**Kick-off: lunar navigation test rover**

Our navigation group needs an Earth-going test rover, to try positioning and mapping software for a fast lunar vehicle on volcanic desert ground. It is an unmanned battery vehicle. As on the Moon, its tyres may hold neither rubber nor air. We will build 2 a year.

**Driving**
- 60 kg ready to drive, plus 5 kg of receivers.
- 1 m/s on level sand, for two hours on a charge. Supply 25.2 V nominal.
- Turns on the spot.
- Slopes of 15° in any direction, in loose sand that drags with a tenth of the weight. It must stay put there when power is cut.
- Straddles a stone 150 mm high and 300 mm wide. With one wheel on an 80 mm stone, all the others stay on the ground.
- At most 1.3 m long, 1.2 m wide and 1.8 m high, for the van.

**Sensors it must carry**
- Mapping stereo camera, 42 x 176 x 32 mm, 170 g. It watches the ground 2 to 6 m ahead from at least 1 m up, and keeps its aim on rough ground.
- Tracking stereo camera, 24 x 108 x 32 mm, low at the front, with its tilt set by hand.
- Two satellite antennas, 60 x 82 mm, at least 0.8 m apart, with open sky above 10°.
- The sensor fit will change between campaigns.

**Safety and surroundings**
- A stop button on the vehicle and a radio stop. One broken wire in the stop circuit must stop the rover.
- Dry sand, dust and full sun, 0 to 35 °C, by day and night.

We have machining, sheet metal, welding, printing and electronics benches. Outside firms offer castings, mouldings, extrusions, springs, gears, heat treatment and coatings.

**Design reasoning**

Axes: x forward, y left, z up from the floor. Sizes are in mm.

## What the ground asks

**1. Load cases.** A first tally gives wheels 19 kg, bridges 12, links and dampers 6, body 17, deck, arch and sensors 13, gimbal 1 and wire 1. That is 69 kg, not 60, so I size for 74 kg with payload: 726 N, or 181 N a wheel.
- Up 15° in sand: 188 N of slope and 70 N of drag. On a radius of 0.17 m, shared by four wheels, that averages 11 N m each.

**2. Four driven wheels, no steering.** Steered wheels scrub less, but need four more actuators on a vehicle that is already heavy. At most, a skid turn takes all of a wheel's grip: 181 x 0.17 = 31 N m, times the grip. That is 15 N m at a grip of 0.5 and 28 at 0.9. This saves parts but overloads the motors for short spells, which is still an open point. Wheelbase is 800 and track 740.

## Wheels and drives

**3. A tyre of leaf springs.** A rigid metal rim would touch sand along a short line. This wheel, 340 across and 130 wide, should flatten by about 8, which gives a contact 2 x √(170² − 162²) = 103 long.
- Each wheel has 48 leaves of 0.38 hard 301 strip. Stress is estimated at 375 MPa under 160 N, so about 425 under 181 N, against a yield of 1350. Drive torque adds to that, and every turn bends each leaf, so fatigue must be worked out before release.
- Each leaf rocks on a pin held in both hub rings, so its root is not clamped. Play of 0.56 lets sand fall out.
- Pressed tiles of hardened 420 sheet, 0.76 thick, form the tread. Two steel bands link them.

**4. The motor lies inside the hub.** A chain from the bridge would run in sand. A 130 W brushless motor gives 0.21 N m. Through a 43:1 gearhead alone that is 9 N m even without losses, which is too little. A pinion of 20 teeth in a ring gear of 40 doubles it: 0.21 x 86 x 0.7 = 12.6 N m, rated at 12, with a peak of 30.
- The pair sets the motor 15 above the wheel axis, and the cable enters below it.
- At peak torque the teeth push with 30/0.03/cos 20° = 1064 N. A bearing on the shaft's tip takes about 700 N. The other 360 N is all that the gearhead allows, so this split must be calculated from shaft and bearing stiffness.
- Two 80 x 100 x 10 bearings stand on either side of the wheel's middle plane, so they carry its load without overhang.
- A power-off brake holds 0.3 x 86 = 26 N m at the wheel.

## Keeping four wheels down

**5. Axle tubes above the stones.** A straight 76 tube at axle height would clear only 132. Drop brackets of 12 mm 6061 plate raise it by 150, so its underside lies at 282. The 2 mm wall is lightly loaded: a wheel that scrubs sideways at a grip of 0.9 bends it with 163 N x 320 mm + 181 N x 92 mm = 69 N m, which over 8400 mm³ gives 8 MPa.

**6. Two sprung bridges.** Four independent arms would each need stiff pivots against side load. A bridge keeps its two wheels in line. Two upper links in a V take the side load, and share drive and braking with two lower links.

**7. Dampers on the end walls.** An upright damper would need the full heave as stroke. A bell crank turning 19° each way gives 130 x (sin 50° − sin 12°) = 73 of heave from a 54 stroke, and carries the damper high on the wall. Each spring presses 30 x 5.3 = 159 N, which gives 159 x 85/117 = 115 N at its push rod.

## Body, arch and aim

**8. A bolted sheet body in two bays.** Welding would distort thin 5052 walls. A 3 mm tray carries the link lugs, pivot ears and battery pans. Corner pillars join the walls. The navigation computer sits in the right bay; the base computer, power board and motor cards sit in the left.

**9. Slotted profile for deck and arch.** A welded frame would be lighter, but the sensor fit changes. Sections of 20 x 20 and 20 x 40 take a mount anywhere along a slot. Posts 975 long carry the antennas on top; braces hold them fore and aft.

**10. A gimbal for mapping.** Seen from 1.15 m, ground 6 m ahead lies 11° down. If both front wheels climb 80, the body pitches 5.7° and a fixed camera would look about 13 m ahead. Three geared servos swing 30° each way about a working tilt of 25°. A counterweight balances the camera, so it keeps its tilt without power. A 1 g jolt asks for about 0.25 kg x 9.81 x 40 mm = 98 N mm of the rated 150.

**11. Two packs, their plus poles never joined.** The left one feeds the front wheels and payload, the right one the rear wheels and computers. The stop loop has two channels of opposite pole with the relay coils between them, so loss of either channel opens the drive relays and drops the brakes.

**12. Cables.** Motor cables leave the body through glands, loop to the bridge tube, are strapped beneath it and enter the hubs. Arch cables are strapped to posts, braces and rails. The stop button's cable has a gland of its own in the switch plate, since the lid's five cable holes are full. This gland hangs under the plate, so the cable leaves it low and the inner lid still slides out above. The cable then rounds the outer lid behind and follows the left side rail to the post.

## Making two a year

- Tray, walls, lids and ears: laser cut, bent where needed. No tooling.
- All sheet parts are deburred after cutting: a raw edge would cut whoever lifts or services the rover.
- Drop brackets, lugs and collars: milled 6061 plate.
- Drums, motor housings, shafts and links: turned.
- Tread tiles: 384 a year repay two milled press blocks.
- Deck and arch: sawn profile.
- Most outdoor mounts: printed ASA. Gimbal arms: PA12 powder, for thin shapes loaded in several directions.
- Bought: gearmotors, ring gears, bearings, dampers, rod ends, servos, profile fittings, batteries, computers, cameras and receivers.

## Assembly and service

1. Fit gearmotor, bearings, drum and retainer to each housing.
2. Rivet the tyre in a jig, lay it round the drum, pin its eyes and close the hub.
3. Clamp collars and brackets to the tubes.
4. Build and wire the body.
5. Fit cranks and dampers, hang the bridges, then add the wheels.
6. Add switch plate, payload plate, deck and arch.
7. Add stop button, lamps, aerials and radio, then the gimbal and the tracking camera. Trim the gimbal, strap the cables and close the left lids.

A wheel comes off with its drive by eight screws and one plug. The lid over the fuses carries no wires.

## The brief, line by line

- **Volume, 2 a year:** met; no part made for it needs a mould or a casting pattern.
- **No rubber or air in the tyres:** met; they are steel throughout.
- **Mass, 60 kg:** missed; about 69 kg. I see no cheap way to lose 9 kg, so I ask the navigation group: may it weigh 69? If not, wheels, bridges and body, 48 of the 69, must be made lighter and their strength worked out again.
- **Payload, 5 kg:** met; included in the load cases. Amid its plate, 332 between posts, 49 N bends the narrowest 200 x 3 to 13 MPa, of about 190.
- **Speed, 1 m/s:** met without slip; 418°/s on a flattened radius of 162 gives 1.18 m/s, so up to 15% may be lost to slip in the sand, which is still to be measured.
- **Two hours:** to be tested. Drive takes about 130 W and electronics 147; 80% of 882 Wh lasts 2.5 hours.
- **25.2 V:** met; each pack has seven cells of 3.6 V in series.
- **Turning on the spot:** to be tested. Sand may need 15 N m, over the continuous 12; grippy rock may need 28, close to the peak of 30. The motors' heating must be worked out first; they may have to be larger.
- **15° slopes:** brakes met, 8 N m of 26. The climb is to be tested. It averages 11 N m a wheel, of 12, but with the centre of mass about 0.4 m up the rear wheels carry 63% of the weight and may need 14, which is over the continuous rating and within the peak, so the heating sum must cover a long climb too. It also needs a grip of 258/701 = 0.37 in loose sand. Across the slope the weight falls 0.4 x tan 15° = 0.11 m aside, of 0.37 to the wheels, so it won't tip; side slip is to be tested.
- **150 mm stone:** body met, with 209 left at full bump and 450 between the hub glands. The front motor cables hang to about 190 and sag further at bump: to be tested. If they come under 150, the loops must be tied higher.
- **80 mm stone:** met; one bridge alone allows about 98 across the track.
- **Size:** met; 1140 long, 1036 wide over the antenna seats, 1611 high at the top lamp.
- **Mapping camera:** height met, 1.15 m; its centre line reaches the whole 2 to 6 m. Steadiness to be tested.
- **Tracking camera:** met, in a clamped cradle on the front rail.
- **Antennas:** met; 928 apart. The lamp rises 8° above their horizon.
- **Changing sensors:** met by the slots.
- **Stops:** button met, circuit to be tested. Under the deck a button would be awkward to reach, and the radio stop does not help a bystander without the transmitter. So the button sits on the left post of the arch, 700 up. Its head stands 455 from the middle, and the wheels end at 440, so a hand reaches it from outside. Its contacts are sealed behind against dust.
- **Sand, sun and heat:** to be tested. Hubs are sealed and fans filtered, but the gimbal motors are open and need covers, which aren't in the model yet. The body's inside temperature at 35 °C must be calculated.
- **Night:** three lamps; light to be tested.

Other weak spots: the retainer's two pins may need hand fitting, the damper eyes have play, and gearmotor lengths need checking against a catalogue.

## 9 kg too many

The model that follows is the rover of about 69 kg, with nothing made lighter yet. The weight holds up its release until the navigation group accepts 69 kg or the rover is down to 60.

design.py (build123d, millimetres) builds the pieces and their assembly, and ends with product, the parts list, where each made piece names the folder of its shop programs. Its other words: bodies: what moves as one, the first standing still; joins: how the copies of a body hold; joints: a tree, each at 0 in the pose drawn; stops: copies that meet at the end of a range; loops: pins that close a linkage; couples: gears, screws, belts and cables; rolls: how it runs on the floor; springs: their two ends; order: each copy with the way it comes from, and how far; show: about six seconds of the product at work; along: threaded on before the wire is fixed; bends: pressed aside as the other moves; carries: the load of its use; yearly: how many are made in a year; spec: the ratings, loads, sizes and flows of such a product; drives: what moves each axis; tools: tool points with their payload; harnesses: wires and cables with their ends, holds and runs, cut to length. Part 1 of 5:

FILE: design.py
"""Lunar navigation test rover: four flexible metal wheels with hub drives on two sprung bridges, under a camera arch.

x forward, y left, z up; the origin lies on the floor under the middle of the body.
"""

from collections import defaultdict, namedtuple
from contextlib import contextmanager
from functools import cache
from math import acos, atan2, copysign, cos, degrees, hypot, pi, radians, sin, sqrt, tan

from build123d import *


# Stock thicknesses
STRIP_T, TILE_T, BAND_T, PAN_T, PANEL_T, TRAY_T, PLATE_T, EAR_T = 0.38, 0.76, 1.21, 1.52, 1.9, 3.04, 4.76, 6.35
PAN_BEND, PANEL_BEND, TRAY_BEND, EAR_BEND = 1.6, 2, 4, 8

# Running gear
WHEEL_D, WHEELBASE, TRACK = 340, 800, 740
AXLE_X, AXLE_Z = WHEELBASE / 2, WHEEL_D / 2
TUBE_D, TUBE_WALL, TUBE_RISE = 76.2, 2, 150
TUBE_Z = AXLE_Z + TUBE_RISE
BRACKET_Y, BRACKET_T, BRACKET_W, BRACKET_TOP = 255, 12, 112, 188.2
HUB_Y = BRACKET_Y + BRACKET_T
COLLAR_D, COLLAR_T, COLLAR_FLANGE_T, COLLAR_BOSS, PINCH_DROP, PINCH_W = 92, 24, 8, 54, 51, 30
COLLAR_SCREWS = [(x, y) for x in (-48, 48) for y in (-24, 24)]
COLLAR_BORE = TUBE_D + 0.04
TOP_BAR_L, TOP_BAR_W, TOP_BAR_T, TOP_BAR_SCREW = 118, 19.05, 7.938, 47.5

# Flexible wheel, drawn unloaded: it flattens by 8 mm under the rover. The leaves, of strip in temper C1500 that yields at 1350 MPa,
# then bear 375 MPa, 500 with 20 N m on the wheel, and 760 at twice the load.
LEAVES, LEAF_FOOT, LEAF_FOOT_W, LEAF_W, LEAF_ROOT_W = 48, 5.4, 90, 124, 104.8
LEAF_WINDOW, LEAF_ROOT_WINDOW = 66, 46
LEAF_PITCH = 360 / LEAVES
LEAF_TURNS = [(LEAF_FOOT, -45, 2), (53, -95, 2.5), (6, 34, 56)]  # flat before, angle, radius: heel, knee, blade
# Each blade ends in a rolled eye, 29 long, that rocks on a pin through both hubs. Its 0.56 of play outlasts the curl's scatter of 0.3
# and lets sand fall through; should an eye still stick, its pin turns in the hubs
EYE_R, EYE_D, EYE_CURL = 82.5, 4.5, 315
EYE_PIN_D, EYE_PIN_WALL, EYE_PIN_HOLE, WEAR_RING_BORE = 3.175, 0.5, 3.3, 157
EYE_PIN_SEAT, EYE_PIN_FLOAT, EYE_PIN_DRAIN, KEEPER_T = 4.5, 0.5, 1.5, 1.2  # a pin lies between its seat's floor and the gear lid's lip
# Spring tempered, a tile yields at 1200 MPa. A wheel's whole 160 N on one grouser bend it to 320 between the bands, 420 in the middle of a wing, and 880 at the tip.
TREAD_W, TILE_R, TILE_MID, TILE_SHOULDER, HERRINGBONE, CROWN, TILE_BLEND = 130, 165.2, 28, 49, 20, 14, 25
TILE_BACK, TILE_FLAT, TILE_CORNER = -7.5, 2.7, 4  # the flat's limits, from the rivets; its clipped corners
GROUSER, GROUSER_FLANK, GROUSER_BEND = 4.5, 60, 1.6  # a bead that runs unbroken from tip to tip
PERFORATION_D, PERFORATION_X, PERFORATION_Y = 4.5, -1.5, (0, 8, 16, 24, 48, 56)
# Two bands link the tiles; at each turn they go from -85 to +250 MPa, and the edges of their holes from -175 to +520
BAND_W, RIVET_Y, RIVET_D, RIVET_HOLE, RIVET_GRIP = 20, 35, 2.5, 2.6, 2.45
FOOT_R = TILE_R + TILE_T - RIVET_GRIP  # the flat foot meets the curved band with its ends

# Hub drive; z runs outward from the drop bracket's outer face
BEARING_D, BEARING_OD, BEARING_W, END_FLOAT = 80, 100, 10, 0.2  # 61816-2RS
HOUSING_END, HOUSING_FLOOR, HOUSING_PCD, SEAL_D, SEAL_Z = 137, 131, 96, 85, 12
BEARING_Z = (24, HOUSING_END - END_FLOAT - BEARING_W)
DRUM_D, DRUM_FLANGE_D, DRUM_PCD, DRUM_SHOULDER = 112, 132, 122, 96
DRUM_BORE = BEARING_OD - 0.02  # N7
HUB_D, HUB_T, DRUM_FLANGE_Z, OUTER_HUB_Z = 174, EAR_T, 50, 156
INNER_HUB_Z, HUB_FACE, LID_WEB, LID_FLOOR = DRUM_FLANGE_Z - HUB_T, OUTER_HUB_Z + HUB_T, 162, 165
HUB_WINDOWS, HUB_WINDOW_D, HUB_WINDOW_PCD = 24, 11, 145
CAP_D, CAP_SEAT_D, CAP_FACE, CAP_T, CAP_SCREW_Z = 160, 152, 173, 1.8, 167.5
MODULE, PINION_TEETH, RING_TEETH, PRESSURE_ANGLE, BACKLASH = 1.5, 20, 40, 20, 0.1
MOTOR_RISE, GLAND_DROP = MODULE * (RING_TEETH - PINION_TEETH) / 2, 15  # the cable comes in under the motor, in line with its socket
MOTOR_D, MOTOR_PILOT, MOTOR_PCD, MOTOR_SHAFT = 42, 22, 35, 12  # 42 mm planetary gearhead face
GEARHEAD_L, MOTOR_CAN, BRAKE_CAN = 70, (40, 56), (39, 14)  # three stages, a brushless motor with its Hall sensors, a flat brake: 140 of the hub's 143
SHAFT_COLLAR, MOTOR_SOCKET_Z = 15, 30
KEY_W, KEYWAY_TO = 4, 7.8  # DIN 6885 key 4 x 4
GEAR_Z, GEAR_W, RING_D, RING_BORE, RING_PCD = 140.5, 12, 85, 57.6, 75
TIP_BEARING_OD, TIP_BEARING_W, TIP_BEARING_Z = 21, 5, GEAR_Z + GEAR_W + 1  # 6801
RETAINER_T, RETAINER_BOSS, RETAINER_POCKET, RETAINER_PCD, RETAINER_PIN_D = 3, 55, 35, 68, 4

# Body
BODY_X, BODY_Y, TRAY_Z, TRAY_H, LID_Z = 181, 355, 277, 41, 446
FLOOR_Z, WALL_X, WALL_Y, WALL_FOOT = TRAY_Z + TRAY_T, BODY_X - TRAY_T, BODY_Y - TRAY_T, 285
PILLAR, MID_PILLAR_W, PILLAR_Z, PILLAR_H = 15.875, 38.1, 281.5, 160
PILLAR_X, PILLAR_Y, MID_SCREW_Y = WALL_X - PANEL_T - PILLAR / 2, WALL_Y - TRAY_T - PILLAR / 2, 10
LONG_SCREW_Z, END_SCREW_Z = (297, 421), (307, 398)
TOP_RAIL_W, TOP_RAIL_H, TOP_RAIL_T, TOP_RAIL_L = 25.4, 38.1, 3.175, 697
LID_SCREW_X, LID_SCREW_Y, LID_GAP, LID_Y = 166, (136, 240, 320), 0.5, BODY_Y + 4.75
INNER_LID_SCREW_Y, SWITCH_PLATE_SCREW_Y = (75, LID_SCREW_Y[0]), (156, 214)
SWITCH_PLATE_X, SWITCH_PLATE_Y = 32, (146.5, 165.5, 226)  # its inner edge, and the outer edges of its arm and of its wide part
LEDGE_X, LEDGE_W, LEDGE_H, LEDGE_SCREW_X = 154, 8, 15, (-110, 20, 75, 140)
PAN_X, PAN_L, PAN_Y, PAN_H, PAN_TAB_X, PAN_TAB_Y = 140, 205, 242.5, 25, 149.5, 39.5
BATTERY_LEAD_X, BATTERY_LEAD_D, PAD_T, PAD_FREE = 115, 24, 2, 3
FAN_X, FAN_Z, FAN_D, FAN_PITCH = 116, 343, 42, 40
COVER_T, COVER_LAP, LARGE_COVER, SMALL_COVER = 0.46, 6, (70, 58), (40, 22)
COVERS = [(LARGE_COVER, (-87, 367)), (SMALL_COVER, (24, 389)), (SMALL_COVER, (24, 331))]  # over spare ports in the right end wall
GUARD_T, GUARD_BEND, GUARD_LEG, GUARD_H, GUARD_SCREW_Z = 0.76, 0.8, 42, 88, (327, END_SCREW_Z[1])
GUARD_Z = sum(GUARD_SCREW_Z) / 2
END_BOLTS = [(-142, 293), (0, END_SCREW_Z[0]), (142, 293)]
NOSE_W, NOSE_Z, NOSE_X, NOSE_PAD, NOSE_SCREWS = 42, 412, (222, 236, 250), (66, 70, 8), [(x, y) for x in (208, 228) for y in (-29, 29)]
BULKHEAD_WINDOW, BULKHEAD_WINDOWS = (60, 50), [(-105, 320), (-35, 320), (35, 320), (105, 320), (0, 400)]  # the fans' way from bay to bay
BULKHEAD_X, BULKHEAD_W, BULKHEAD_SCREW, BULKHEAD_PORT = 154, 24, (115, 3), (60, 385)
GROMMET_D, LID_PORT = 40, (40, -200)
LID_CABLES = {"supply": (7, 7, 6.9), "bus": (-7, 7, 4.2), "link": (-7, -7, 4), "camera": (7, -7, 4), "loop": (0, 0, 5)}  # place in the port, diameter
STOP_GLAND_AT, PANEL_AT, PANEL_WINDOW, PANEL_DEPTH = (-128, 190), (-34, 193), (80, 50), 20
PANEL_SCREWS, SWITCH_X, JACK_X = [(x, y) for x in (-46, 46) for y in (-20, 20)], -14, 22
GLAND_Y, GLAND_Z, GLAND_HOLE = (48, 112), 301, 16.3
GLANDS = [(side, y) for side in (1, -1) for y in GLAND_Y]

# Suspension, at the front left corner; the dampers' stroke gives a bridge 74 mm of heave, or 8 degrees of roll each way.
# With the payload, the front cranks stand at -1 degree on the level, 6 down a slope of 10, and 12, just on the rubbers, down one of 20.
CRANK_X, CRANK_Z, CRANK_SWING, CRANK_BOSS_R, CRANK_PCD, JOURNAL_D = 200, 330, 19, 19, 24, 12
LONG_ARM, SHORT_ARM, SHORT_ARM_KNEE = (112, 67), (-28, 85), (10, 50)
LEVER_Y, DAMPER_Y, BALL_W, EYE_GAP = 268, 376, 22, 10.5
EAR_Y, EAR_FOOT, EAR_SCREWS = 398, (117, 182), [(150, 337), (163, 322), (150, 307)]
EAR_OUTLINE = [(222, 319), (222, 352), (179, 352)]
CRANK_LUG_Y, LUG_T, CRANK_LUG_SCREW_Z, BUSH_D, BUSH_FLANGE_T, BUSH_L = 241, 12, (297, 310), 14, 1, 6
THRUST_T, THRUST_WASHER_D, THRUST_WASHER_T = 4, 24, 1.5
LINK_LUG_SCREW_X = (150, 168)
ANCHOR_X, ANCHOR_Z, ANCHOR_SCREW_X = 28, 417, 9
SPRING_D, SPRING_WIRE, SPRING_COILS, SPRING_FREE, SPRING_L, SPRING_FROM = 42, 4.2, 11, 130, 100, 19  # 5.3 N/mm, 160 N as drawn
DAMPER_END, BUMP_D, BUMP_L = 80, 24, 20  # the rubber inside the spring takes the last 9 mm of the stroke
BALL_Y, BRACKET_EYE = BRACKET_Y - BALL_W / 2, (324, 260)
UPPER_LINK = Vector(200, 40, 400), Vector(AXLE_X, BRACKET_Y - COLLAR_T / 2, TUBE_Z + COLLAR_BOSS + BALL_W / 2)
LOWER_LINK = Vector(159, BALL_Y, 262), Vector(BRACKET_EYE[0], BALL_Y, BRACKET_EYE[1])
PUSH_ROD = Vector(CRANK_X + LONG_ARM[0], LEVER_Y, CRANK_Z + LONG_ARM[1]), LOWER_LINK[1] + (0, BRACKET_T + BALL_W, 0)  # lower end
LINK_D, LINK_SETBACK, LINK_THREAD, ROD_END_L = 12.7, 26, 22, 42
TOMMY_D, TOMMY_AT = 4, 34  # a bar in this hole holds the link against its jam nuts
LINK_BLOCK_W, LINK_BLOCK_H, LINK_BLOCK_WEB = 104, 22, 10

# Deck and arch, of 20-series profile with slot 6
DECK_Z, DECK_REAR, DECK_FRONT, RAIL_Y = 528, -360, 380, 410
SPAN = 2 * RAIL_Y - 20
STUB_X, POST_X, POST_L = (-148, 172), 181, 975
ARCH_Z, BAR_X, BAR_Z = DECK_Z + POST_L, POST_X + 10, (1000, 1277)
FRONT_BRACE_L, FRONT_BRACE_X, REAR_BRACE_L, REAR_BRACE_X, PIVOT_H, PIVOT_BASE = 490, 366, 875, -348, 15, 5
SLOT = [(3.1, 0), (3.1, 1.8), (5.5, 1.8), (5.5, 3.4), (2.8, 6.1)]  # half width, depth
CORE_D, PROFILE_EDGE = 4.2, 0.8
PEG_D, PEG_L, PEG_FLATS, PEG_LEAD = CORE_D + 0.04, 7, 1.2, 0.5  # an end cap's pegs, for the core holes of 20-series profile
GUSSET_LEG, GUSSET_PITCH, MOUNT_T = 142, 27, 5
GUSSET_SCREWS = [(10 + GUSSET_PITCH * i, 10) for i in range(5)] + [(10, 10 + GUSSET_PITCH * i) for i in range(1, 5)]
SEAT_OUT, SEAT_R, SEAT_TOP, SEAT_SCREW_Z, ANTENNA_PITCH = 44, 62, 25, -58, 68
LAMP_Y, SADDLE_T, LAMP_SEAT_T, LAMP_RISE = 322, 10, 20, 34
CLAMP_Y, WHIP_ON_CLAMP, WHIP_TAB_AT, WHIP_TAB_OUT = 308, (-26, 18), 790, 24
RADIO_AT, RADIO_OFFSET = 605, (15, 34)  # along the left rear brace; outward, below
STOP_Z, STOP_BACK, STOP_PLATE, STOP_SCREW, STOP_CABLE_D = 700, 41, (88, 60), (10, 20), 5  # on the left post; the button stands so far behind its middle

# Gimbal and cameras
CAMERA_TILT, GIMBAL_SWING, STEREO_BASE = 25, 30, 75
GIMBAL_X, GIMBAL_Z = 176, 1205  # where yaw and roll axes meet
SERVO_D, SERVO_L, SERVO_PITCH, ARM_T, ARM_D, COLUMN_D, COLUMN_DROP = 35, 18, 20, 6, 28, 46, 21
YAW_RISE, ROLL_BACK, PITCH_AHEAD, PITCH_ASIDE, SPIDER_RISE = 48, 40, 54, 9, 33
HANGERS = [(x, y) for x in (-38, 38) for y in (-32, 32)]
GIMBAL_PLATE_Z, GIMBAL_SCREW_Y = BAR_Z[1] - 10 - MOUNT_T, 48
HANGER_L = GIMBAL_PLATE_Z - GIMBAL_Z - SPIDER_RISE - 3
# At its working tilt the camera lies just ahead of the pitch axis and the counterweight behind it: neither pitch nor roll motor has
# a weight to hold, and without power the camera stays as drawn. The cradle, the camera and the weight are each trimmed along slots.
NAV_CAMERA, NAV_CAMERA_AT = (42, 176, 32), (3, 0, -35)  # size; middle of its back from the pitch axis
NAV_SCREWS, WEIGHT_AT, CRADLE_T = [(s * 30, NAV_CAMERA_AT[2]) for s in (1, -1)], (0, -85), 4
TRIM_TRAVEL = 6
TILT_AT, TILT_SPAN, TILT_BLOCK_T, TRUNNION_D = (367, 8, 552), 155, 18, 20
LOC_CAMERA, LOC_CAMERA_BACK, LOC_SCREW_Y, TIE_Y, TIE_W = (24, 108, 32), 29, 22.5, 27.5, 3.5
TILT_PINCH_X, TILT_PINCH_Z, TILT_RANGE = -19, 8, [-122, 10.5]

# Boards and bought units: size, and place of the middle
STANDOFF_L, BOARD_INSET, BOARD_SPAN = 10, 4.5, 150
MOTOR_CARD, POWER_BOARD, DECK_BOARD = (104, 60, 1.6), (220, 100, 2), (100, 60, 1.6)
CARD_PLUG_X, CARD_PLUG_Y, CARD_PEG = 38, 10.5, 7.3  # Mini-Fit 5569: its first pin, and its pegs ahead of that
CHANNEL_X, SWITCH_PADS = (74, -64), [(4, 30), (18, 30)]  # the power board's two channels, and the switch leads' holes in each
CARD_X, POWER_BOARD_AT, DECK_BOARD_AT = 56, (-24, 292), (110, -95)
BRAKE_OHMS, RESISTOR, RESISTOR_PITCH, RESISTOR_AT = 6.8, (38, 25.4, 10), 30, (133, 80)  # SOT-227 case
# The stop loop's plugs: net and colour of each pin, so ordered that neighbours are of opposite pole
STOP_BUTTON_PINS = dict(AUX="red", GND="black", STOP_HIGH="orange", STOP_LOW="grey")
STOP_LOOP_PINS = dict(STOP_HIGH="orange", STOP_LOW="grey", RUN="blue", RETURN="brown")
RADIO_STOP_PINS = dict(RUN="blue", RETURN="brown", CHAIN="white", STOP_LOW="grey", STOP_HIGH="orange", GND="black", RADIO="red")
UNITS = {
    "Base computer": (100, 64, 32),
    "Radio stop": (50, 36, 22),
    "Navigation computer": (130, 110, 50),
    "Converter": (74, 58, 28),
    "Inertial unit": (42, 40, 23),
    "Network switch": (90, 64, 26),
    "Satellite receiver": (90, 70, 32),
    "Signal receiver": (84, 60, 24),
}
UNITS_INSIDE = [("Base computer", (-80, 190)), ("Navigation computer", (-65, -265)),
                ("Converter", (-105, -75)), ("Converter", (105, -75)), ("Inertial unit", (0, -50))]
UNITS_ON_DECK = [("Signal receiver", (-40, -60)), ("Satellite receiver", (-40, 70)), ("Network switch", (110, 70)), ("Radio stop", (-72, -116))]
TERMINAL, PORT_Z = "pluggable 5.08 2", 14
SOCKETS = {TERMINAL: (10.6, 15.4, 8), "RJ45": (11.9, 6.9, 13), "USB-A": (13.2, 5.8, 12), "USB-C": (9, 3.2, 6.5), "SMA": (6.4, 6.4, 4),
           "JST XH 3": (10.2, 6.1, 5), "JST GH 4": (6.4, 4.4, 3), "JST XH 7": (20.2, 6.1, 5),
           "Mini-Fit 2x6": (26.8, 10, 9), "XT60": (15.9, 8.6, 8)}  # width, height, depth
PORTS = {  # kind, compass angle of the side, place along it
    "Base computer": {"CAN": ("JST XH 3", 0, -20), "power": (TERMINAL, 0, 0), "net": ("RJ45", 0, 20)},
    "Radio stop": {"loop": ("JST XH 7", 0, 0), "aerial": ("SMA", 180, 10)},
    "Navigation computer": {"power": (TERMINAL, 90, 45), "base": ("RJ45", 90, -10), "IMU": ("USB-A", 90, -45),
                            "CAN": ("JST XH 3", 0, 25), "net": ("RJ45", 0, -15), "camera": ("USB-A", 0, -40)},
    "Converter": {"in": (TERMINAL, 270, 23), "out a": (TERMINAL, 270, -23), "out b": (TERMINAL, 270, -5)},
    "Inertial unit": {"data": ("USB-C", 270, 0)},
    "Network switch": {"power": (TERMINAL, 180, -18), **{k + 1: ("RJ45", 270, 16 * k - 32) for k in range(5)}},
    "Satellite receiver": {"power": (TERMINAL, 0, -18), "net": ("RJ45", 270, 25), 1: ("SMA", 180, 18), 2: ("SMA", 180, -18)},
    "Signal receiver": {"power": (TERMINAL, 270, 25), "net": ("RJ45", 0, 15), "aerial": ("SMA", 180, -18)},
}
PAYLOAD_SIDE, PAYLOAD_RISE, PAYLOAD_POST_Y = [(176, 115), (146, 145), (-100, 145), (-176, 56)], 40, 46
PAYLOAD_POSTS = [(sx * LID_SCREW_X, sy * PAYLOAD_POST_Y) for sx in (1, -1) for sy in (1, -1)]
PAYLOAD_Z = LID_Z + PAYLOAD_RISE

# Cables
MOTOR_CABLE_D, COAX_D, DATA_D, LAMP_CABLE_D, STRAP_W, STRAP_T = 9, 2.8, 4, 4, 16, 1.2
TUBE_STRAP_Y, TUBE_TAPE_Y, TUBE_CABLE_X, SLEEVE_D, SLEEVE_L = (22, 49, 76), 110, 10, 14, 50

# Metric threads: pitch, clearance hole, hole for a clinch nut
PITCH = {3: 0.5, 4: 0.7, 5: 0.8, 6: 1, 8: 1.25, 16: 1.5}
CLEAR = {3: 3.4, 4: 4.5, 5: 5.5, 8: 8.2}
CLINCH_HOLE = {3: 4.2, 4: 5.4, 5: 6.4}

X, Y, Z = Vector(1, 0, 0), Vector(0, 1, 0), Vector(0, 0, 1)
STANDING, HANGING = (Align.CENTER, Align.CENTER, Align.MIN), (Align.CENTER, Align.CENTER, Align.MAX)
CUT = Mode.SUBTRACT


# ---------------------------------------------------------------- features

def polar(radius, angle):
    return Vector(radius * cos(radians(angle)), radius * sin(radians(angle)))


def ring(pcd, count, z=0, start=0, centre=(0, 0)):
    """Points evenly spaced on a pitch circle."""
    return [polar(pcd / 2, start + 360 * i / count) + (*centre, z) for i in range(count)]


def frame(at, z=Z, x=None):
    return Location(Plane(origin=at, x_dir=x, z_dir=z))


def block(xs, ys, zs, mode=Mode.ADD):
    """A box between limits."""
    with Locations(tuple(sum(v) / 2 for v in (xs, ys, zs))):
        return Box(*(abs(v[1] - v[0]) for v in (xs, ys, zs)), mode=mode)


def boss(at, along, d, length, mode=Mode.ADD):
    with Locations(frame(at, along)):
        return Cylinder(d / 2, length, align=STANDING, mode=mode)


Bore = namedtuple("Bore", "at along d depth tap blind sink")


def drilled(d, points, along, depth, blind=False):
    return [Bore(Vector(p), Vector(along), d, depth, 0, blind, 0) for p in points]


def sunk(size, points, along, depth):
    """Through holes for ISO 10642 heads."""
    return [Bore(Vector(p), Vector(along), CLEAR[size], depth, 0, False, round(2.24 * size, 2)) for p in points]


def tapped(size, points, along, depth, blind=False):
    return [Bore(Vector(p), Vector(along), round(size - PITCH[size] + 0.01, 1), depth, size, blind, 0) for p in points]


def full_depth(hole):
    """How deep the drill's full diameter goes: three pitches past a blind thread."""
    return hole.depth + (3 * PITCH[hole.tap] if hole.tap and hole.blind else 0)


def bore(holes):
    """Cuts a table of holes into the part that is being built."""
    tools = []
    for h in holes:
        r, deep = h.d / 2, full_depth(h)
        wall = [(h.sink / 2, 0), (r, h.sink / 2 - r)] if h.sink else [((h.tap or h.d) / 2, 0)]
        wall += [((h.tap or h.d) / 2, h.depth)] + ([(r, h.depth), (r, deep)] if deep > h.depth else [])
        point = deep + (r * tan(radians(31)) if h.blind else 0)
        section = Face(Wire.make_polygon([(u, 0, w) for u, w in [(0, 0), *wall, (0, point)]]))
        tools.append(Solid.revolve(section, 360, Axis.Z).moved(frame(h.at, h.along)))
    add(tools, mode=CUT)


def outline(points):
    """A lathe outline of (diameter, z), in which a third number breaks that corner."""
    out = []
    for before, p, after in zip(points[-1:] + points[:-1], points, points[1:] + points[:1]):
        here = Vector(p[0] / 2, p[1])
        out += [here + (Vector(q[0] / 2, q[1]) - here).normalized() * p[2] for q in (before, after)] if len(p) > 2 else [here]
    return [(round(p.X, 4), round(p.Y, 4)) for p in out]


def half_section(points):
    return Face(Wire.make_polygon([(r, 0, z) for r, z in outline(points)]))


def hull(*circles):
    """The face inside a taut string round circles (x, y, r), which are listed anticlockwise."""
    ways = [degrees(atan2(b[1] - a[1], b[0] - a[0]) - acos((a[2] - b[2]) / hypot(b[0] - a[0], b[1] - a[1])))
            for a, b in zip(circles, circles[1:] + circles[:1])]
    edges = []
    for a, b, came, goes in zip(circles, circles[1:] + circles[:1], ways[-1:] + ways[:-1], ways):
        turn = (goes - came) % 360
        edges.append(Edge.make_three_point_arc(*(Vector(a[:2]) + polar(a[2], came + turn * k) for k in (0, 0.5, 1))))
        edges.append(Edge.make_line(Vector(a[:2]) + polar(a[2], goes), Vector(b[:2]) + polar(b[2], goes)))
    return Face(Wire(edges))


def polygon(points, mode=Mode.ADD):
    """A polygon through points listed either way round."""
    area = sum(a[0] * b[1] - a[1] * b[0] for a, b in zip(points, points[1:] + points[:1]))
    return Polygon(*(points if area > 0 else points[::-1]), align=None, mode=mode)


def pierce(d, points):
    with Locations(*points):
        Circle(d / 2, mode=CUT)


def corners(sketch, points):
    return [sketch.vertices().sort_by_distance((*p, 0))[0] for p in points]


Blank = namedtuple("Blank", "flat t bends base", defaults=((), (0, 0)))


def k_factor(radius, t):
    return 0.38 if radius <= t else 0.43 if radius <= 3 * t else 0.5


def allowance(angle, radius, t):
    return radians(abs(angle)) * (radius + k_factor(radius, t) * t)


def bend(a, b, angle, radius, **how):
    return {"from": list(a)[:2], "to": list(b)[:2], "angle": angle, "radius": radius, **how}


def flange(outside, radius, t):
    """For a square bend whose outer face lies at 'outside': its bend line, and the line from which heights on the flange count."""
    line = outside - radius - t + allowance(90, radius, t) / 2
    return line, 2 * line - outside


def folded(blank):
    """The solid that a flat blank becomes when its bends are made."""
    flat, t, zones = blank.flat.face(), blank.t, []
    for b in blank.bends:
        p, q = Vector(b["from"]), Vector(b["to"])
        line, width = frame((p + q) / 2, Z, q - p), allowance(b["angle"], b["radius"], t)
        zones.append((b["angle"], b["radius"], line, width, Face.make_rect((q - p).length, width).moved(line)))
    panels = list(flat.cut(*[zone[-1] for zone in zones]).faces())
    base = min(panels, key=lambda f: f.distance_to((*blank.base, 0)))
    panels.remove(base)
    todo, solids = [(base, Location())], []
    while todo:
        panel, place = todo.pop()
        solids.append(Solid.extrude(panel, Z * t).moved(place))
        for zone in [z for z in zones if z[-1].distance_to(panel) < 1e-5]:
            zones.remove(zone)
            angle, radius, line, width, strip = zone
            if (line.inverse() * Pos(panel.closest_points(strip)[0])).position.Y > 0:
                line = line * Rot(0, 0, 180)
            hinge = Pos(0, -width / 2, t + radius if angle > 0 else -radius)
            for part in (flat & strip).faces():
                box = part.moved(line.inverse()).bounding_box()
                edge = Face.make_rect(box.size.X, t, Plane((box.center().X, -width / 2, t / 2), X, -Y))
                solids.append(Solid.revolve(edge, abs(angle), Axis(hinge.position, X * copysign(1, angle))).moved(place * line))
            onward = place * line * hinge * Rot(angle, 0, 0) * hinge.inverse() * Pos(0, -width, 0) * line.inverse()
            for child in [f for f in panels if strip.distance_to(f) < 1e-5]:
                panels.remove(child)
                todo.append((child, onward))
    return solids[0].fuse(*solids[1:], tol=1e-5).clean()


def involute(teeth, r_from, r_to, thickness):
    """One list of points for each flank of a wheel whose teeth are so thick on the pitch circle."""
    pitch_r = MODULE * teeth / 2
    base_r = pitch_r * cos(radians(PRESSURE_ANGLE))
    roll = lambda r: tan(acos(min(base_r / r, 1))) - acos(min(base_r / r, 1))
    half = lambda r: degrees(thickness / 2 / pitch_r + roll(pitch_r) - roll(r))
    radii = [r_from + (r_to - r_from) * k / 5 for k in range(6)]
    return [[polar(r, 360 * i / teeth + side * half(r)) for r in radii[::-side]] for i in range(teeth) for side in (-1, 1)]


def toothed(flanks):
    edges = [(Edge.make_spline(a), Edge.make_line(a[-1], b[0])) for a, b in zip(flanks, flanks[1:] + flanks[:1])]
    return Face(Wire([e for pair in edges for e in pair]))


# ---------------------------------------------------------------- flexible wheel

@cache
def leaf_run():
    """Along the strip: where each bend starts and ends, where the eye starts, and the eye's angle from the foot."""
    p, heading, along, marks = Vector(0, FOOT_R + STRIP_T / 2), 0, 0, []
    for run, angle, radius in LEAF_TURNS:
        r = copysign(radius + STRIP_T / 2, angle)
        p += polar(run, heading) + polar(r, heading + 90) - polar(r, heading + angle + 90)
        marks.append((along + run, along + run + allowance(angle, radius, STRIP_T)))
        heading, along = heading + angle, marks[-1][1]
    p += polar((EYE_D - STRIP_T) / 2, heading - 90)
    ahead = p.dot(polar(1, heading))
    root = -ahead - sqrt(ahead**2 - p.length**2 + EYE_R**2)
    eye = p + polar(root, heading)
    return marks, along + root, degrees(atan2(eye.X, eye.Y))


def spring_leaf_blank():
    (heel, knee, blade), eye, _ = leaf_run()
    eye_radius = EYE_D / 2 - STRIP_T
    end = eye + allowance(EYE_CURL, eye_radius, STRIP_T)
    side = [(-LEAF_FOOT, LEAF_FOOT_W), (heel[1] + 1, LEAF_FOOT_W), (heel[1] + 9, LEAF_W), (knee[0] - 12, LEAF_W),
            (knee[0] - 1, LEAF_ROOT_W), (end, LEAF_ROOT_W)]
    window = [(heel[1] + 12, LEAF_WINDOW / 2), (heel[1] + 22, LEAF_WINDOW), (knee[0] - 12, LEAF_WINDOW),
              (knee[0] - 1, LEAF_ROOT_WINDOW), (knee[1] + 1.2, LEAF_ROOT_WINDOW)]  # widest where the blade bends least
    with BuildSketch() as flat:
        polygon([(x, -w / 2) for x, w in side] + [(x, w / 2) for x, w in side[::-1]])
        polygon([(x, -w / 2) for x, w in window] + [(x, w / 2) for x, w in window[::-1]], CUT)
        fillet(corners(flat, [(x, s * w / 2) for x, w in window for s in (1, -1) if x != knee[0] - 1]), 1)
        with Locations((blade[0] - 1.2, 0)):
            RectangleRounded(end, LEAF_ROOT_WINDOW, 1, align=(Align.MIN, Align.CENTER), mode=CUT)
        pierce(RIVET_HOLE, [(0, RIVET_Y), (0, -RIVET_Y)])
    across = lambda zone: [(sum(zone) / 2, y) for y in (-LEAF_W / 2, LEAF_W / 2)]
    bends = [bend(*across((eye, end)), -EYE_CURL, eye_radius, curl=True), bend(*across(blade), *LEAF_TURNS[2][1:], roll=True),
             bend(*across(knee), *LEAF_TURNS[1][1:], slide=True), bend(*across(heel), *LEAF_TURNS[0][1:], slide=True)]
    return Blank(flat.sketch, STRIP_T, bends)


def make_spring_leaf():
    with BuildPart() as leaf:
        add(folded(spring_leaf_blank()))
    return leaf.part


def tile_point(y):
    """The line through a tile's rivets: straight across in the middle, swept in the wings, and falling beyond the bands."""
    swept = lambda out: max(out - TILE_MID, 0) * tan(radians(HERRINGBONE))
    return Vector(swept(abs(y)) - swept(RIVET_Y), y, -max(abs(y) - TILE_SHOULDER, 0) * tan(radians(CROWN)))


def tile_path():
    stations = (TILE_MID, TILE_SHOULDER, TREAD_W / 2 + 15)
    with BuildLine(mode=Mode.PRIVATE) as path:
        FilletPolyline(*[tile_point(y) for y in sorted(s * y for s in (1, -1) for y in stations)], radius=TILE_BLEND)
    return path.wire()


def tile_face_line(lift, beyond=0):
    """Across the tile's middle, so far over its underside: the flat, then up and down the grouser."""
    foot, crest, slope = GROUSER_BEND + TILE_T - lift, GROUSER_BEND + lift, radians(GROUSER_FLANK)
    flank = (GROUSER - TILE_T - (foot + crest) * (1 - cos(slope))) / sin(slope)
    with BuildLine(Plane.XZ.shift_origin(tile_point(0)), mode=Mode.PRIVATE) as line:
        edge = Line((TILE_BACK - beyond, lift), (TILE_FLAT, lift))
        for radius, turn, run in ((foot, 1, flank), (crest, -2, flank), (foot, 1, beyond)):
            edge = JernArc(edge @ 1, edge % 1, radius, turn * GROUSER_FLANK)
            if run:
                edge = Line(edge @ 1, edge @ 1 + (edge % 1) * run)
    return line.wire()


TILE_HOLES = (drilled(RIVET_HOLE, [(0, s * RIVET_Y, GROUSER) for s in (1, -1)], -Z, 3 * GROUSER)
              + drilled(PERFORATION_D, [(tile_point(y).X + PERFORATION_X, y, GROUSER) for y in sorted({s * y for s in (1, -1) for y in PERFORATION_Y})], -Z, 3 * GROUSER))


def make_tread_tile():
    under, over = tile_face_line(0), tile_face_line(TILE_T)
    ends = [Edge.make_line(a, b) for a, b in zip(*(line.vertices().sort_by(Axis.X)[::len(line.edges())] for line in (under, over)))]
    with BuildPart() as tile:
        sweep(Face(Wire([*under.edges(), *over.edges(), *ends])), tile_path())
        with BuildSketch() as plan:
            with Locations((tile_point(TREAD_W / 2).X + TILE_BACK + TILE_CORNER, 0)):
                Rectangle(2 * TILE_MID, TREAD_W)
            chamfer(plan.vertices().group_by(Axis.X)[0], TILE_MID)
        extrude(amount=3 * GROUSER, both=True, mode=Mode.INTERSECT)
        bore(TILE_HOLES)
    return tile.part


def make_tread_band():
    with BuildPart() as band:
        Cylinder(TILE_R, BAND_W)
        Cylinder(TILE_R - BAND_T, BAND_W, mode=CUT)
        with PolarLocations(TILE_R, LEAVES):
            Cylinder(RIVET_HOLE / 2, 4 * BAND_T, rotation=(0, 90, 0), mode=CUT)
    return band.part


EYE_PINS, EYE_PIN_Z = ring(2 * EYE_R, LEAVES), DRUM_FLANGE_Z - EYE_PIN_SEAT
EYE_PIN_L = round(HUB_FACE - EYE_PIN_Z - EYE_PIN_FLOAT, 1)
HUB_SEAT, HUB_SCREW_HOLES = drilled(DRUM_D, [(0, 0, HUB_T)], -Z, HUB_T), drilled(CLEAR[4], ring(DRUM_PCD, 6, HUB_T), -Z, HUB_T)
HUB_PIN_HOLES = [hole._replace(sink=EYE_PIN_HOLE + 0.8) for hole in drilled(EYE_PIN_HOLE, [p + Z * HUB_T for p in EYE_PINS], -Z, HUB_T)]
HUB_PIN_SEATS = [hole._replace(depth=EYE_PIN_SEAT, blind=True) for hole in HUB_PIN_HOLES]
HUB_DRAINS = drilled(EYE_PIN_DRAIN, [hole.at for hole in HUB_PIN_HOLES], -Z, HUB_T)


def hub_blank():
    with BuildSketch() as flat:
        Circle(HUB_D / 2)
        Circle(DRUM_D / 2 - 0.5, mode=CUT)
        pierce(HUB_WINDOW_D, ring(HUB_WINDOW_PCD, HUB_WINDOWS, 0, LEAF_PITCH / 2))
    return Blank(flat.sketch, HUB_T)


def hub_ring(pin_holes, drains=()):
    with BuildPart() as hub:
        extrude(hub_blank().flat, HUB_T)
        bore(HUB_SEAT + HUB_SCREW_HOLES + pin_holes)
        if drains:
            bore(drains)
        chamfer(hub.edges().filter_by(GeomType.CIRCLE).filter_by(lambda edge: abs(2 * edge.radius - DRUM_D) < 0.1).sort_by(Axis.Z)[-1], 0.5)
    return hub.part


def make_inner_hub():
    return hub_ring(HUB_PIN_SEATS, HUB_DRAINS)


def make_outer_hub():
    return hub_ring(HUB_PIN_HOLES)


def wear_ring_blank():
    with BuildSketch() as flat:
        Circle(HUB_D / 2 - 0.5)
        Circle(WEAR_RING_BORE / 2, mode=CUT)
        pierce(EYE_PIN_HOLE + 0.1, EYE_PINS)
    return Blank(flat.sketch, STRIP_T)


def make_wear_ring():
    """Hard strip on each hub's face, which takes the side thrust of the eyes"""
    with BuildPart() as washer:
        extrude(wear_ring_blank().flat, STRIP_T)
    return washer.part


def make_eye_pin():
    with BuildPart() as pin:
        with BuildSketch():
            Circle(EYE_PIN_D / 2)
            Circle(EYE_PIN_D / 2 - EYE_PIN_WALL, mode=CUT)
        extrude(amount=EYE_PIN_L)
    return pin.part


RING_SEAT, CAP_RIM = GEAR_Z + GEAR_W, HUB_FACE + KEEPER_T
GEAR_LID = [(0, LID_WEB), (65, LID_WEB), (65, RING_SEAT, 0.5), (RING_D, RING_SEAT), (RING_D, RING_SEAT - 2.5, 0.5), (DRUM_BORE - 0.04, RING_SEAT - 2.5, 1),
            (DRUM_BORE - 0.04, OUTER_HUB_Z + 2), (DRUM_D - 0.05, OUTER_HUB_Z + 2, 0.5), (DRUM_D - 0.05, HUB_FACE),
            (2 * EYE_R, HUB_FACE, 0.2), (2 * EYE_R, CAP_RIM, 0.2), (CAP_SEAT_D - 0.1, CAP_RIM), (CAP_SEAT_D - 0.1, 170, 0.5), (142, 170, 0.5), (142, LID_FLOOR), (0, LID_FLOOR)]
GEAR_LID_HOLES = (drilled(CLEAR[4], ring(DRUM_PCD, 6, LID_FLOOR), -Z, LID_FLOOR - HUB_FACE)
                  + drilled(CLEAR[4], ring(RING_PCD, 6, LID_FLOOR), -Z, LID_FLOOR - RING_SEAT))


def make_gear_lid():
    """Carries the ring gear, centres the outer hub, and keeps grease in and sand out; its lip covers half of each eye pin's end"""
    with BuildPart() as lid:
        revolve(half_section(GEAR_LID))
        bore(GEAR_LID_HOLES)
    return lid.part


HUB_CAP = [(0, CAP_FACE - CAP_T), (CAP_SEAT_D, CAP_FACE - CAP_T), (CAP_SEAT_D, CAP_RIM, 0.5), (CAP_D, CAP_RIM, 0.3),
           (CAP_D, CAP_FACE, 1), (0, CAP_FACE)]
HUB_CAP_HOLES = [hole for p in ring(CAP_D, 3, 0, 30) for hole in tapped(4, [p + Z * CAP_SCREW_Z], -p.normalized(), 4.2)]


def make_hub_cap():
    with BuildPart() as cap:
        revolve(half_section(HUB_CAP))
        bore(HUB_CAP_HOLES)
    return cap.part


# ---------------------------------------------------------------- hub drive

DRUM_WAIST = (100, 58, 123)  # diameter, from, to
DRUM_NECK = (DRUM_D, DRUM_WAIST[2], 147)
DRUM = [(DRUM_BORE, SEAL_Z - 1, 0.8), (DRUM_D - 0.05, SEAL_Z - 1, 0.5), (DRUM_D - 0.05, DRUM_FLANGE_Z), (DRUM_FLANGE_D, DRUM_FLANGE_Z, 0.5),
        (DRUM_FLANGE_D, OUTER_HUB_Z, 0.5), (DRUM_BORE, OUTER_HUB_Z, 0.8), (DRUM_BORE, BEARING_Z[1]), (DRUM_SHOULDER, BEARING_Z[1], 0.3),
        (DRUM_SHOULDER, BEARING_Z[0] + BEARING_W, 0.3), (DRUM_BORE, BEARING_Z[0] + BEARING_W)]
DRUM_HOLES = (tapped(4, ring(DRUM_PCD, 6, DRUM_FLANGE_Z), Z, DRUM_WAIST[1] - DRUM_FLANGE_Z)
              + tapped(4, ring(DRUM_PCD, 6, OUTER_HUB_Z), -Z, OUTER_HUB_Z - DRUM_NECK[2]))


def groove(d, z0, z1, outside):
    return half_section([(d, z0), (outside, z0), (outside, z1), (d, z1)])


def make_drum():
    with BuildPart() as drum:
        revolve(half_section(DRUM))
        revolve(groove(*DRUM_WAIST, HUB_D), mode=CUT)
        revolve(groove(*DRUM_NECK, HUB_D), mode=CUT)
        bore(DRUM_HOLES)
    return drum.part


SEAT_D = BEARING_D - 0.02  # g6: the standing rings slide, and float between the shoulder and the retainer
MOTOR_HOUSING = [(0, HOUSING_FLOOR), (73, HOUSING_FLOOR), (73, -4, 0.5), (BEARING_D - 0.04, -4, 0.5), (BEARING_D - 0.04, 0),
                 (BRACKET_W, 0, 0.5), (BRACKET_W, 10, 0.5), (SEAL_D, 10), (SEAL_D, BEARING_Z[0], 0.8), (SEAT_D, BEARING_Z[0]),
                 (SEAT_D, HOUSING_END, 0.5), (0, HOUSING_END)]
HOUSING_RELIEF = (77, BEARING_Z[0] + BEARING_W + 2, BEARING_Z[1] - 2)
MOTOR_SCREWS = ring(MOTOR_PCD, 4, HOUSING_END, 45, (0, MOTOR_RISE))
RETAINER_SCREWS, RETAINER_PINS = ring(RETAINER_PCD, 3, 0, 30), ring(RETAINER_PCD, 3, 0, 210)[:2]
HOUSING_PIN_HOLES = drilled(RETAINER_PIN_D, [p + Z * HOUSING_END for p in RETAINER_PINS], -Z, HOUSING_END - HOUSING_FLOOR)
HOUSING_END_HOLES = (sunk(4, MOTOR_SCREWS, -Z, HOUSING_END - HOUSING_FLOOR)
                     + tapped(4, [p + Z * HOUSING_END for p in RETAINER_SCREWS], -Z, HOUSING_END - HOUSING_FLOOR))
HOUSING_SCREWS = ring(HOUSING_PCD, 8, 0, 22.5)
HOUSING_FLANGE_HOLES = tapped(5, HOUSING_SCREWS, Z, 10)


def make_motor_housing():
    with BuildPart() as housing:
        revolve(half_section(MOTOR_HOUSING))
        revolve(groove(*HOUSING_RELIEF, SEAL_D), mode=CUT)
        boss((0, MOTOR_RISE, HOUSING_FLOOR), Z, MOTOR_PILOT, HOUSING_END - HOUSING_FLOOR, CUT)
        bore(HOUSING_END_HOLES + HOUSING_PIN_HOLES + HOUSING_FLANGE_HOLES)
    return housing.part


TIP_SEAT = TIP_BEARING_OD - 0.02  # N7
RETAINER_FACE, RETAINER_TOP = HOUSING_END + RETAINER_T, LID_WEB - 1.5
RETAINER = [(0, HOUSING_END), (SEAL_D, HOUSING_END, 0.3), (SEAL_D, RETAINER_FACE, 0.3), (RETAINER_BOSS, RETAINER_FACE),
            (RETAINER_BOSS, RETAINER_TOP, 1), (0, RETAINER_TOP)]
RETAINER_HOLES = sunk(4, [p + Z * RETAINER_FACE for p in RETAINER_SCREWS], -Z, RETAINER_T)
RETAINER_PIN_HOLES = drilled(RETAINER_PIN_D, [p + Z * HOUSING_END for p in RETAINER_PINS], Z, RETAINER_T)
RETAINER_BORES = [hole for d, to in ((RETAINER_POCKET, TIP_BEARING_Z), (TIP_SEAT, TIP_BEARING_Z + TIP_BEARING_W), (18, RETAINER_TOP))
                  for hole in drilled(d, [(0, MOTOR_RISE, HOUSING_END)], Z, to - HOUSING_END)]


def make_bearing_retainer():
    """Keeps the wheel on, and reaches over the pinion to a bearing on the shaft's tip.

    Of 1060 N on the teeth at peak torque, that bearing takes 700 and the gearhead 360; at rated torque, 280 and 145.
    """
    with BuildPart() as retainer:
        revolve(half_section(RETAINER))
        for hole in RETAINER_BORES:
            bore([hole])
        bore(RETAINER_HOLES + RETAINER_PIN_HOLES)
    return retainer.part


PINION_D, PINION_L = MODULE * (PINION_TEETH + 2), TIP_BEARING_Z - END_FLOAT - GEAR_Z
PINION = [(MOTOR_SHAFT, 0, 0.3), (PINION_D, 0), (PINION_D, GEAR_W), (SHAFT_COLLAR - 0.2, GEAR_W), (SHAFT_COLLAR - 0.2, PINION_L), (MOTOR_SHAFT, PINION_L, 0.3)]


def make_pinion():
    """Slides on its key, between the shaft's collar and the tip bearing's inner ring."""
    with BuildPart() as pinion:
        extrude(toothed(involute(PINION_TEETH, PINION_D / 2 - 2.25 * MODULE, PINION_D / 2, pi * MODULE / 2 - BACKLASH)), GEAR_W, dir=Z)
        boss((0, 0, 0), Z, SHAFT_COLLAR - 0.2, PINION_L)
        boss((0, 0, 0), Z, MOTOR_SHAFT, PINION_L, CUT)
        chamfer(pinion.edges().filter_by(GeomType.CIRCLE).group_by(SortBy.RADIUS)[0], 0.3)
        block((0, KEYWAY_TO), (-KEY_W / 2, KEY_W / 2), (0, PINION_L), CUT)
    return pinion.part


def make_ring_gear():
    with BuildPart() as gear:
        revolve(half_section([(RING_BORE, 0), (RING_D - 0.04, 0, 0.5), (RING_D - 0.04, GEAR_W, 0.5), (RING_BORE, GEAR_W)]))
        extrude(toothed(involute(RING_TEETH, RING_BORE / 2 - 0.2, MODULE * (RING_TEETH / 2 + 1.25), pi * MODULE / 2 + BACKLASH / 2)), GEAR_W, dir=Z, mode=CUT)
        bore(drilled(4, ring(RING_PCD, 6), Z, GEAR_W))
    return gear.part


HUB_COVER_HOLES = sunk(5, HOUSING_SCREWS, Z, PLATE_T) + tapped(16, [(0, -GLAND_DROP, 0)], Z, PLATE_T)  # M16 x 1.5 cable gland


def hub_cover_blank():
    with BuildSketch() as flat:
        Circle(BRACKET_W / 2)
    return Blank(flat.sketch, PLATE_T)


def make_hub_cover():
    with BuildPart() as cover:
        extrude(hub_cover_blank().flat, PLATE_T)
        bore(HUB_COVER_HOLES)
    return cover.part


MOTOR_PLUG, MOTOR_PORT = "Mini-Fit 2x6", frame((0, -MOTOR_RISE - GLAND_DROP, MOTOR_SOCKET_Z - HOUSING_FLOOR), -Z, X)


def make_gearmotor():
    """Gearhead, brushless motor and spring brake, with one socket for all; the mounting face lies at z = 0."""
    with BuildPart() as motor:
        revolve(half_section([(0, -GEARHEAD_L), (MOTOR_D, -GEARHEAD_L), (MOTOR_D, 0, 0.5), (MOTOR_PILOT - 0.04, 0), (MOTOR_PILOT - 0.04, 3, 0.3),
                              (SHAFT_COLLAR + 0.1, 3), (SHAFT_COLLAR + 0.1, -10), (0, -10)]))
        boss((0, 0, -GEARHEAD_L), -Z, *MOTOR_CAN)
        boss((0, 0, -GEARHEAD_L - MOTOR_CAN[1]), -Z, *BRAKE_CAN)
        with Locations(MOTOR_PORT * Pos(0, -3.5)):
            Box(31, 22, 20, align=HANGING)
        socket(MOTOR_PLUG, MOTOR_PORT)
        bore(drilled(4, ring(MOTOR_PCD, 4, 0, 45), -Z, 8))
    return motor.part


def make_gearmotor_shaft():
    shoulder, tip = GEAR_Z - HOUSING_FLOOR, TIP_BEARING_Z + TIP_BEARING_W + 0.5 - HOUSING_FLOOR
    with BuildPart() as shaft:
        revolve(half_section([(0, -9.95), (SHAFT_COLLAR, -9.95), (SHAFT_COLLAR, shoulder), (MOTOR_SHAFT - 0.02, shoulder), (MOTOR_SHAFT - 0.02, tip, 0.5), (0, tip)]))
        block((0, KEYWAY_TO - 0.2), (-KEY_W / 2, KEY_W / 2), (shoulder + 1, shoulder + GEAR_W - 1))
    return shaft.part


def make_tip_bearing_inner_ring():
    with BuildPart() as inner:
        revolve(groove(MOTOR_SHAFT, 0, TIP_BEARING_W, SHAFT_COLLAR - 0.1))
    return inner.part


def make_tip_bearing_outer_ring():
    shield = [(18, TIP_BEARING_W - 0.3), (SHAFT_COLLAR, TIP_BEARING_W - 0.3), (SHAFT_COLLAR, 0.3), (18, 0.3)]
    with BuildPart() as outer:
        revolve(half_section([(18, 0), (TIP_BEARING_OD, 0), (TIP_BEARING_OD, TIP_BEARING_W), (18, TIP_BEARING_W), *shield]))
    return outer.part

def make_bearing_inner_ring():
    with BuildPart() as inner:
        revolve(half_section([(BEARING_D, 0, 0.6), (86, 0), (86, 3), (92, 3), (92, 7), (86, 7), (86, BEARING_W), (BEARING_D, BEARING_W, 0.6)]))
    return inner.part


def make_bearing_outer_ring():
    with BuildPart() as outer:
        revolve(half_section([(86.2, 0), (BEARING_OD, 0, 0.6), (BEARING_OD, BEARING_W, 0.6), (86.2, BEARING_W),
                              (86.2, 7.05), (92.1, 7.05), (92.1, 2.95), (86.2, 2.95)]))
    return outer.part


def make_shaft_seal():
    """The lip is drawn free: the housing spreads it by 0.8."""
    with BuildPart() as seal:
        revolve(half_section([(88, 0), (BEARING_OD, 0), (BEARING_OD, 9, 0.5), (96, 9), (96, 2), (90, 2), (88, 7), (SEAL_D - 0.8, 6), (SEAL_D - 0.8, 5)]))
    return seal.part


# ---------------------------------------------------------------- bridges

BRACKET_EAR = (BRACKET_EYE[0] - AXLE_X, BRACKET_EYE[1] - AXLE_Z)
BRACKET_HOLES = (drilled(CLEAR[5], [p + Z * BRACKET_T for p in HOUSING_SCREWS] + [(x, TUBE_RISE + y, BRACKET_T) for x, y in COLLAR_SCREWS], -Z, BRACKET_T)
                 + drilled(CLEAR[8], [(*BRACKET_EAR, BRACKET_T)], -Z, BRACKET_T))
BRACKET_TOP_HOLES = tapped(4, [(x, BRACKET_TOP, BRACKET_T / 2) for x in (-TOP_BAR_SCREW, TOP_BAR_SCREW)], -Y, 7, blind=True)


def make_drop_bracket():
    """A fork round the tube's end, with the hub's pilot bore at its origin and an ear with a rod end on each face."""
    half, (ear_x, ear_y) = BRACKET_W / 2, BRACKET_EAR
    ear = [(-half, ear_y + 16), (ear_x - 11, ear_y + 10), (ear_x - 11, ear_y - 9), (-half, ear_y - 30)]
    with BuildPart() as bracket:
        with BuildSketch() as plate:
            Circle(half)
            polygon([(half, 0), (half, BRACKET_TOP), (-half, BRACKET_TOP), *ear, (-half, 0)])
            fillet(corners(plate, ear), 8)
            with Locations((0, TUBE_RISE + 30)):
                SlotCenterToCenter(60, TUBE_D + 0.3, rotation=90, mode=CUT)
            add(hull((-24, 66, 8), (24, 66, 8), (30, 96, 8), (-30, 96, 8)), mode=CUT)
            Circle(BEARING_D / 2, mode=CUT)  # H7 pilot
        extrude(amount=BRACKET_T)
        chamfer([e for e in bracket.edges().filter_by(GeomType.CIRCLE) if e.is_closed], 0.5)
        bore(BRACKET_HOLES + BRACKET_TOP_HOLES)
    return bracket.part


TOP_BAR_HOLES = sunk(4, [(x, (BRACKET_T - TOP_BAR_W) / 2, TOP_BAR_T) for x in (-TOP_BAR_SCREW, TOP_BAR_SCREW)], -Z, TOP_BAR_T)


def make_top_bar():
    with BuildPart() as bar:
        Box(TOP_BAR_L, TOP_BAR_W, TOP_BAR_T, align=STANDING)
        bore(TOP_BAR_HOLES)
    return bar.part


COLLAR_SLIT = 7
COLLAR_HOLES = tapped(5, [(*p, COLLAR_FLANGE_T) for p in COLLAR_SCREWS], -Z, COLLAR_FLANGE_T)
COLLAR_SIDE_HOLES = (tapped(8, [(0, COLLAR_BOSS, COLLAR_T / 2)], -Y, COLLAR_BOSS - TUBE_D / 2 + 0.5)
                     + drilled(CLEAR[5], [(PINCH_W / 2, -PINCH_DROP, COLLAR_T / 2)], -X, (PINCH_W - COLLAR_SLIT) / 2)
                     + tapped(5, [(-PINCH_W / 2, -PINCH_DROP, COLLAR_T / 2)], X, (PINCH_W - COLLAR_SLIT) / 2))


def make_tube_collar():
    """A slit ring that pinches the tube, with a flange for the drop bracket and a boss for the upper link."""
    on_ring = lambda v: sqrt((COLLAR_D / 2) ** 2 - v**2)
    with BuildPart() as collar:
        for thick, flanged in ((COLLAR_T, False), (COLLAR_FLANGE_T, True)):
            with BuildSketch() as plan:
                Circle(COLLAR_D / 2)
                Rectangle(20, COLLAR_BOSS, align=(Align.CENTER, Align.MIN))
                fillet(corners(plan, [(x, on_ring(x)) for x in (-10, 10)]), 4)
                Rectangle(PINCH_W, PINCH_DROP + 7, align=(Align.CENTER, Align.MAX))
                fillet(corners(plan, [(x, -on_ring(x)) for x in (-PINCH_W / 2, PINCH_W / 2)]), 4)
                if flanged:
                    RectangleRounded(BRACKET_W - 2, 64, 6)
                    fillet(corners(plan, [(s * on_ring(y), y) for s in (1, -1) for y in (-32, 32)]), 4)
                Circle(COLLAR_BORE / 2, mode=CUT)
                Rectangle(COLLAR_SLIT, COLLAR_D, align=(Align.CENTER, Align.MAX), mode=CUT)
            extrude(amount=thick)
        bore(COLLAR_HOLES + COLLAR_SIDE_HOLES)
    return collar.part


TUBE_HOLES = drilled(CLEAR[8], [(0, s * UPPER_LINK[1].Y, TUBE_D / 2) for s in (1, -1)], -Z, TUBE_WALL + 1)  # the upper links' bolts clock the tube


def make_bridge_tube():
    with BuildPart() as tube:
        with BuildSketch(Plane.XZ):
            Circle(TUBE_D / 2)
            Circle(TUBE_D / 2 - TUBE_WALL, mode=CUT)
        extrude(amount=HUB_Y, both=True)
        bore(TUBE_HOLES)
    return tube.part


# ---------------------------------------------------------------- suspension

def link_length(link):
    return (link[1] - link[0]).length - 2 * LINK_SETBACK


def link_holes(link):
    return tapped(8, [(0, 0, 0)], Z, LINK_THREAD, blind=True) + tapped(8, [(0, 0, round(link_length(link)))], -Z, LINK_THREAD, blind=True)


TOMMY_HOLE = drilled(TOMMY_D, [(LINK_D / 2, 0, TOMMY_AT)], -X, LINK_D)


def link_rod(link):
    length = round(link_length(link))
    with BuildPart() as rod:
        revolve(half_section([(0, 0), (LINK_D, 0, 0.5), (LINK_D, length, 0.5), (0, length)]))
        bore(link_holes(link) + TOMMY_HOLE)
    return rod.part


def make_upper_link():
    return link_rod(UPPER_LINK)


def make_lower_link():
    return link_rod(LOWER_LINK)


def make_push_rod():
    return link_rod(PUSH_ROD)


def make_rod_end():
    """ISO 12240-4 head with a male M8 shank along z; the ball's bore lies along y."""
    with BuildPart() as head:
        Cylinder(12, 8.2, rotation=(90, 0, 0))
        boss((0, 0, 10), Z, 8, ROD_END_L - 10)
        Sphere(9.04, rotation=(90, 0, 0), mode=CUT)
    return head.part


def make_rod_end_ball():
    with BuildPart() as ball:
        Sphere(9)
        Cylinder(5.5, BALL_W)
        Cylinder(4.02, BALL_W, mode=CUT)
    return ball.part


LINK_LUG_DROP = TRAY_Z - LOWER_LINK[0].Z
LINK_LUG_HOLES = tapped(8, [(0, 0, LUG_T)], -Z, LUG_T)
LINK_LUG_FOOT_HOLES = tapped(5, [(x - LOWER_LINK[0].X, LINK_LUG_DROP, LUG_T / 2) for x in LINK_LUG_SCREW_X], -Y, 10, blind=True)


def make_link_lug():
    with BuildPart() as lug:
        with BuildSketch():
            add(hull((-10, -5, 6), (10, -5, 6), (15, LINK_LUG_DROP - 1, 1), (-15, LINK_LUG_DROP - 1, 1)))
        extrude(amount=LUG_T)
        bore(LINK_LUG_HOLES + LINK_LUG_FOOT_HOLES)
    return lug.part


LINK_BLOCK_Z, LINK_BLOCK_REACH = UPPER_LINK[0].Z + BALL_W / 2, UPPER_LINK[0].X - BODY_X
LINK_BLOCK_HOLES = tapped(8, [(LINK_BLOCK_REACH, s * UPPER_LINK[0].Y, LINK_BLOCK_H) for s in (1, -1)], -Z, LINK_BLOCK_H)
RAIL_FACE = WALL_X + TOP_RAIL_T - BODY_X
LINK_BLOCK_FOOT_HOLES = drilled(CLEAR[5], [(RAIL_FACE + LINK_BLOCK_WEB, s * MID_SCREW_Y, LONG_SCREW_Z[1] - LINK_BLOCK_Z) for s in (1, -1)], -X, LINK_BLOCK_WEB)


def make_link_block():
    """Carries the inner ends of both upper links."""
    side = [(RAIL_FACE, LINK_BLOCK_W / 2), (LINK_BLOCK_REACH + 10, LINK_BLOCK_W / 2 - 2), (LINK_BLOCK_REACH + 10, 31), (RAIL_FACE + LINK_BLOCK_WEB, NOSE_W / 2 + 2)]
    with BuildPart() as mount:
        with BuildSketch() as plan:
            polygon(side + [(x, -y) for x, y in side[::-1]])
            fillet([v for v in plan.vertices() if v.X > 1], 7)
        extrude(amount=LINK_BLOCK_H)
        bore(LINK_BLOCK_HOLES + LINK_BLOCK_FOOT_HOLES)
    return mount.part


CRANK_SCREWS = ring(CRANK_PCD, 3, 0, 90)
DOWEL_D, DOWEL_AT = 5, polar(CRANK_PCD / 2, -90)  # carries the arms' torque into the shaft
ARM_BORE = drilled(JOURNAL_D, [(0, 0, PLATE_T)], -Z, PLATE_T) + drilled(DOWEL_D, [DOWEL_AT + Z * PLATE_T], -Z, PLATE_T)


def long_arm_blank():
    tip = Vector(LONG_ARM)
    with BuildSketch() as flat:
        add(hull((0, 0, 15), (*LONG_ARM, 10)))
        Circle(CRANK_BOSS_R)
        for share, length in ((0.3, 22), (0.65, 44)):
            with Locations(tip * share):
                SlotOverall(length, 8, rotation=degrees(atan2(tip.Y, tip.X)), mode=CUT)
        pierce(CLEAR[8], [LONG_ARM])
    return Blank(flat.sketch, PLATE_T)


ARM_HOLES = drilled(CLEAR[5], [p + Z * PLATE_T for p in CRANK_SCREWS], -Z, PLATE_T)
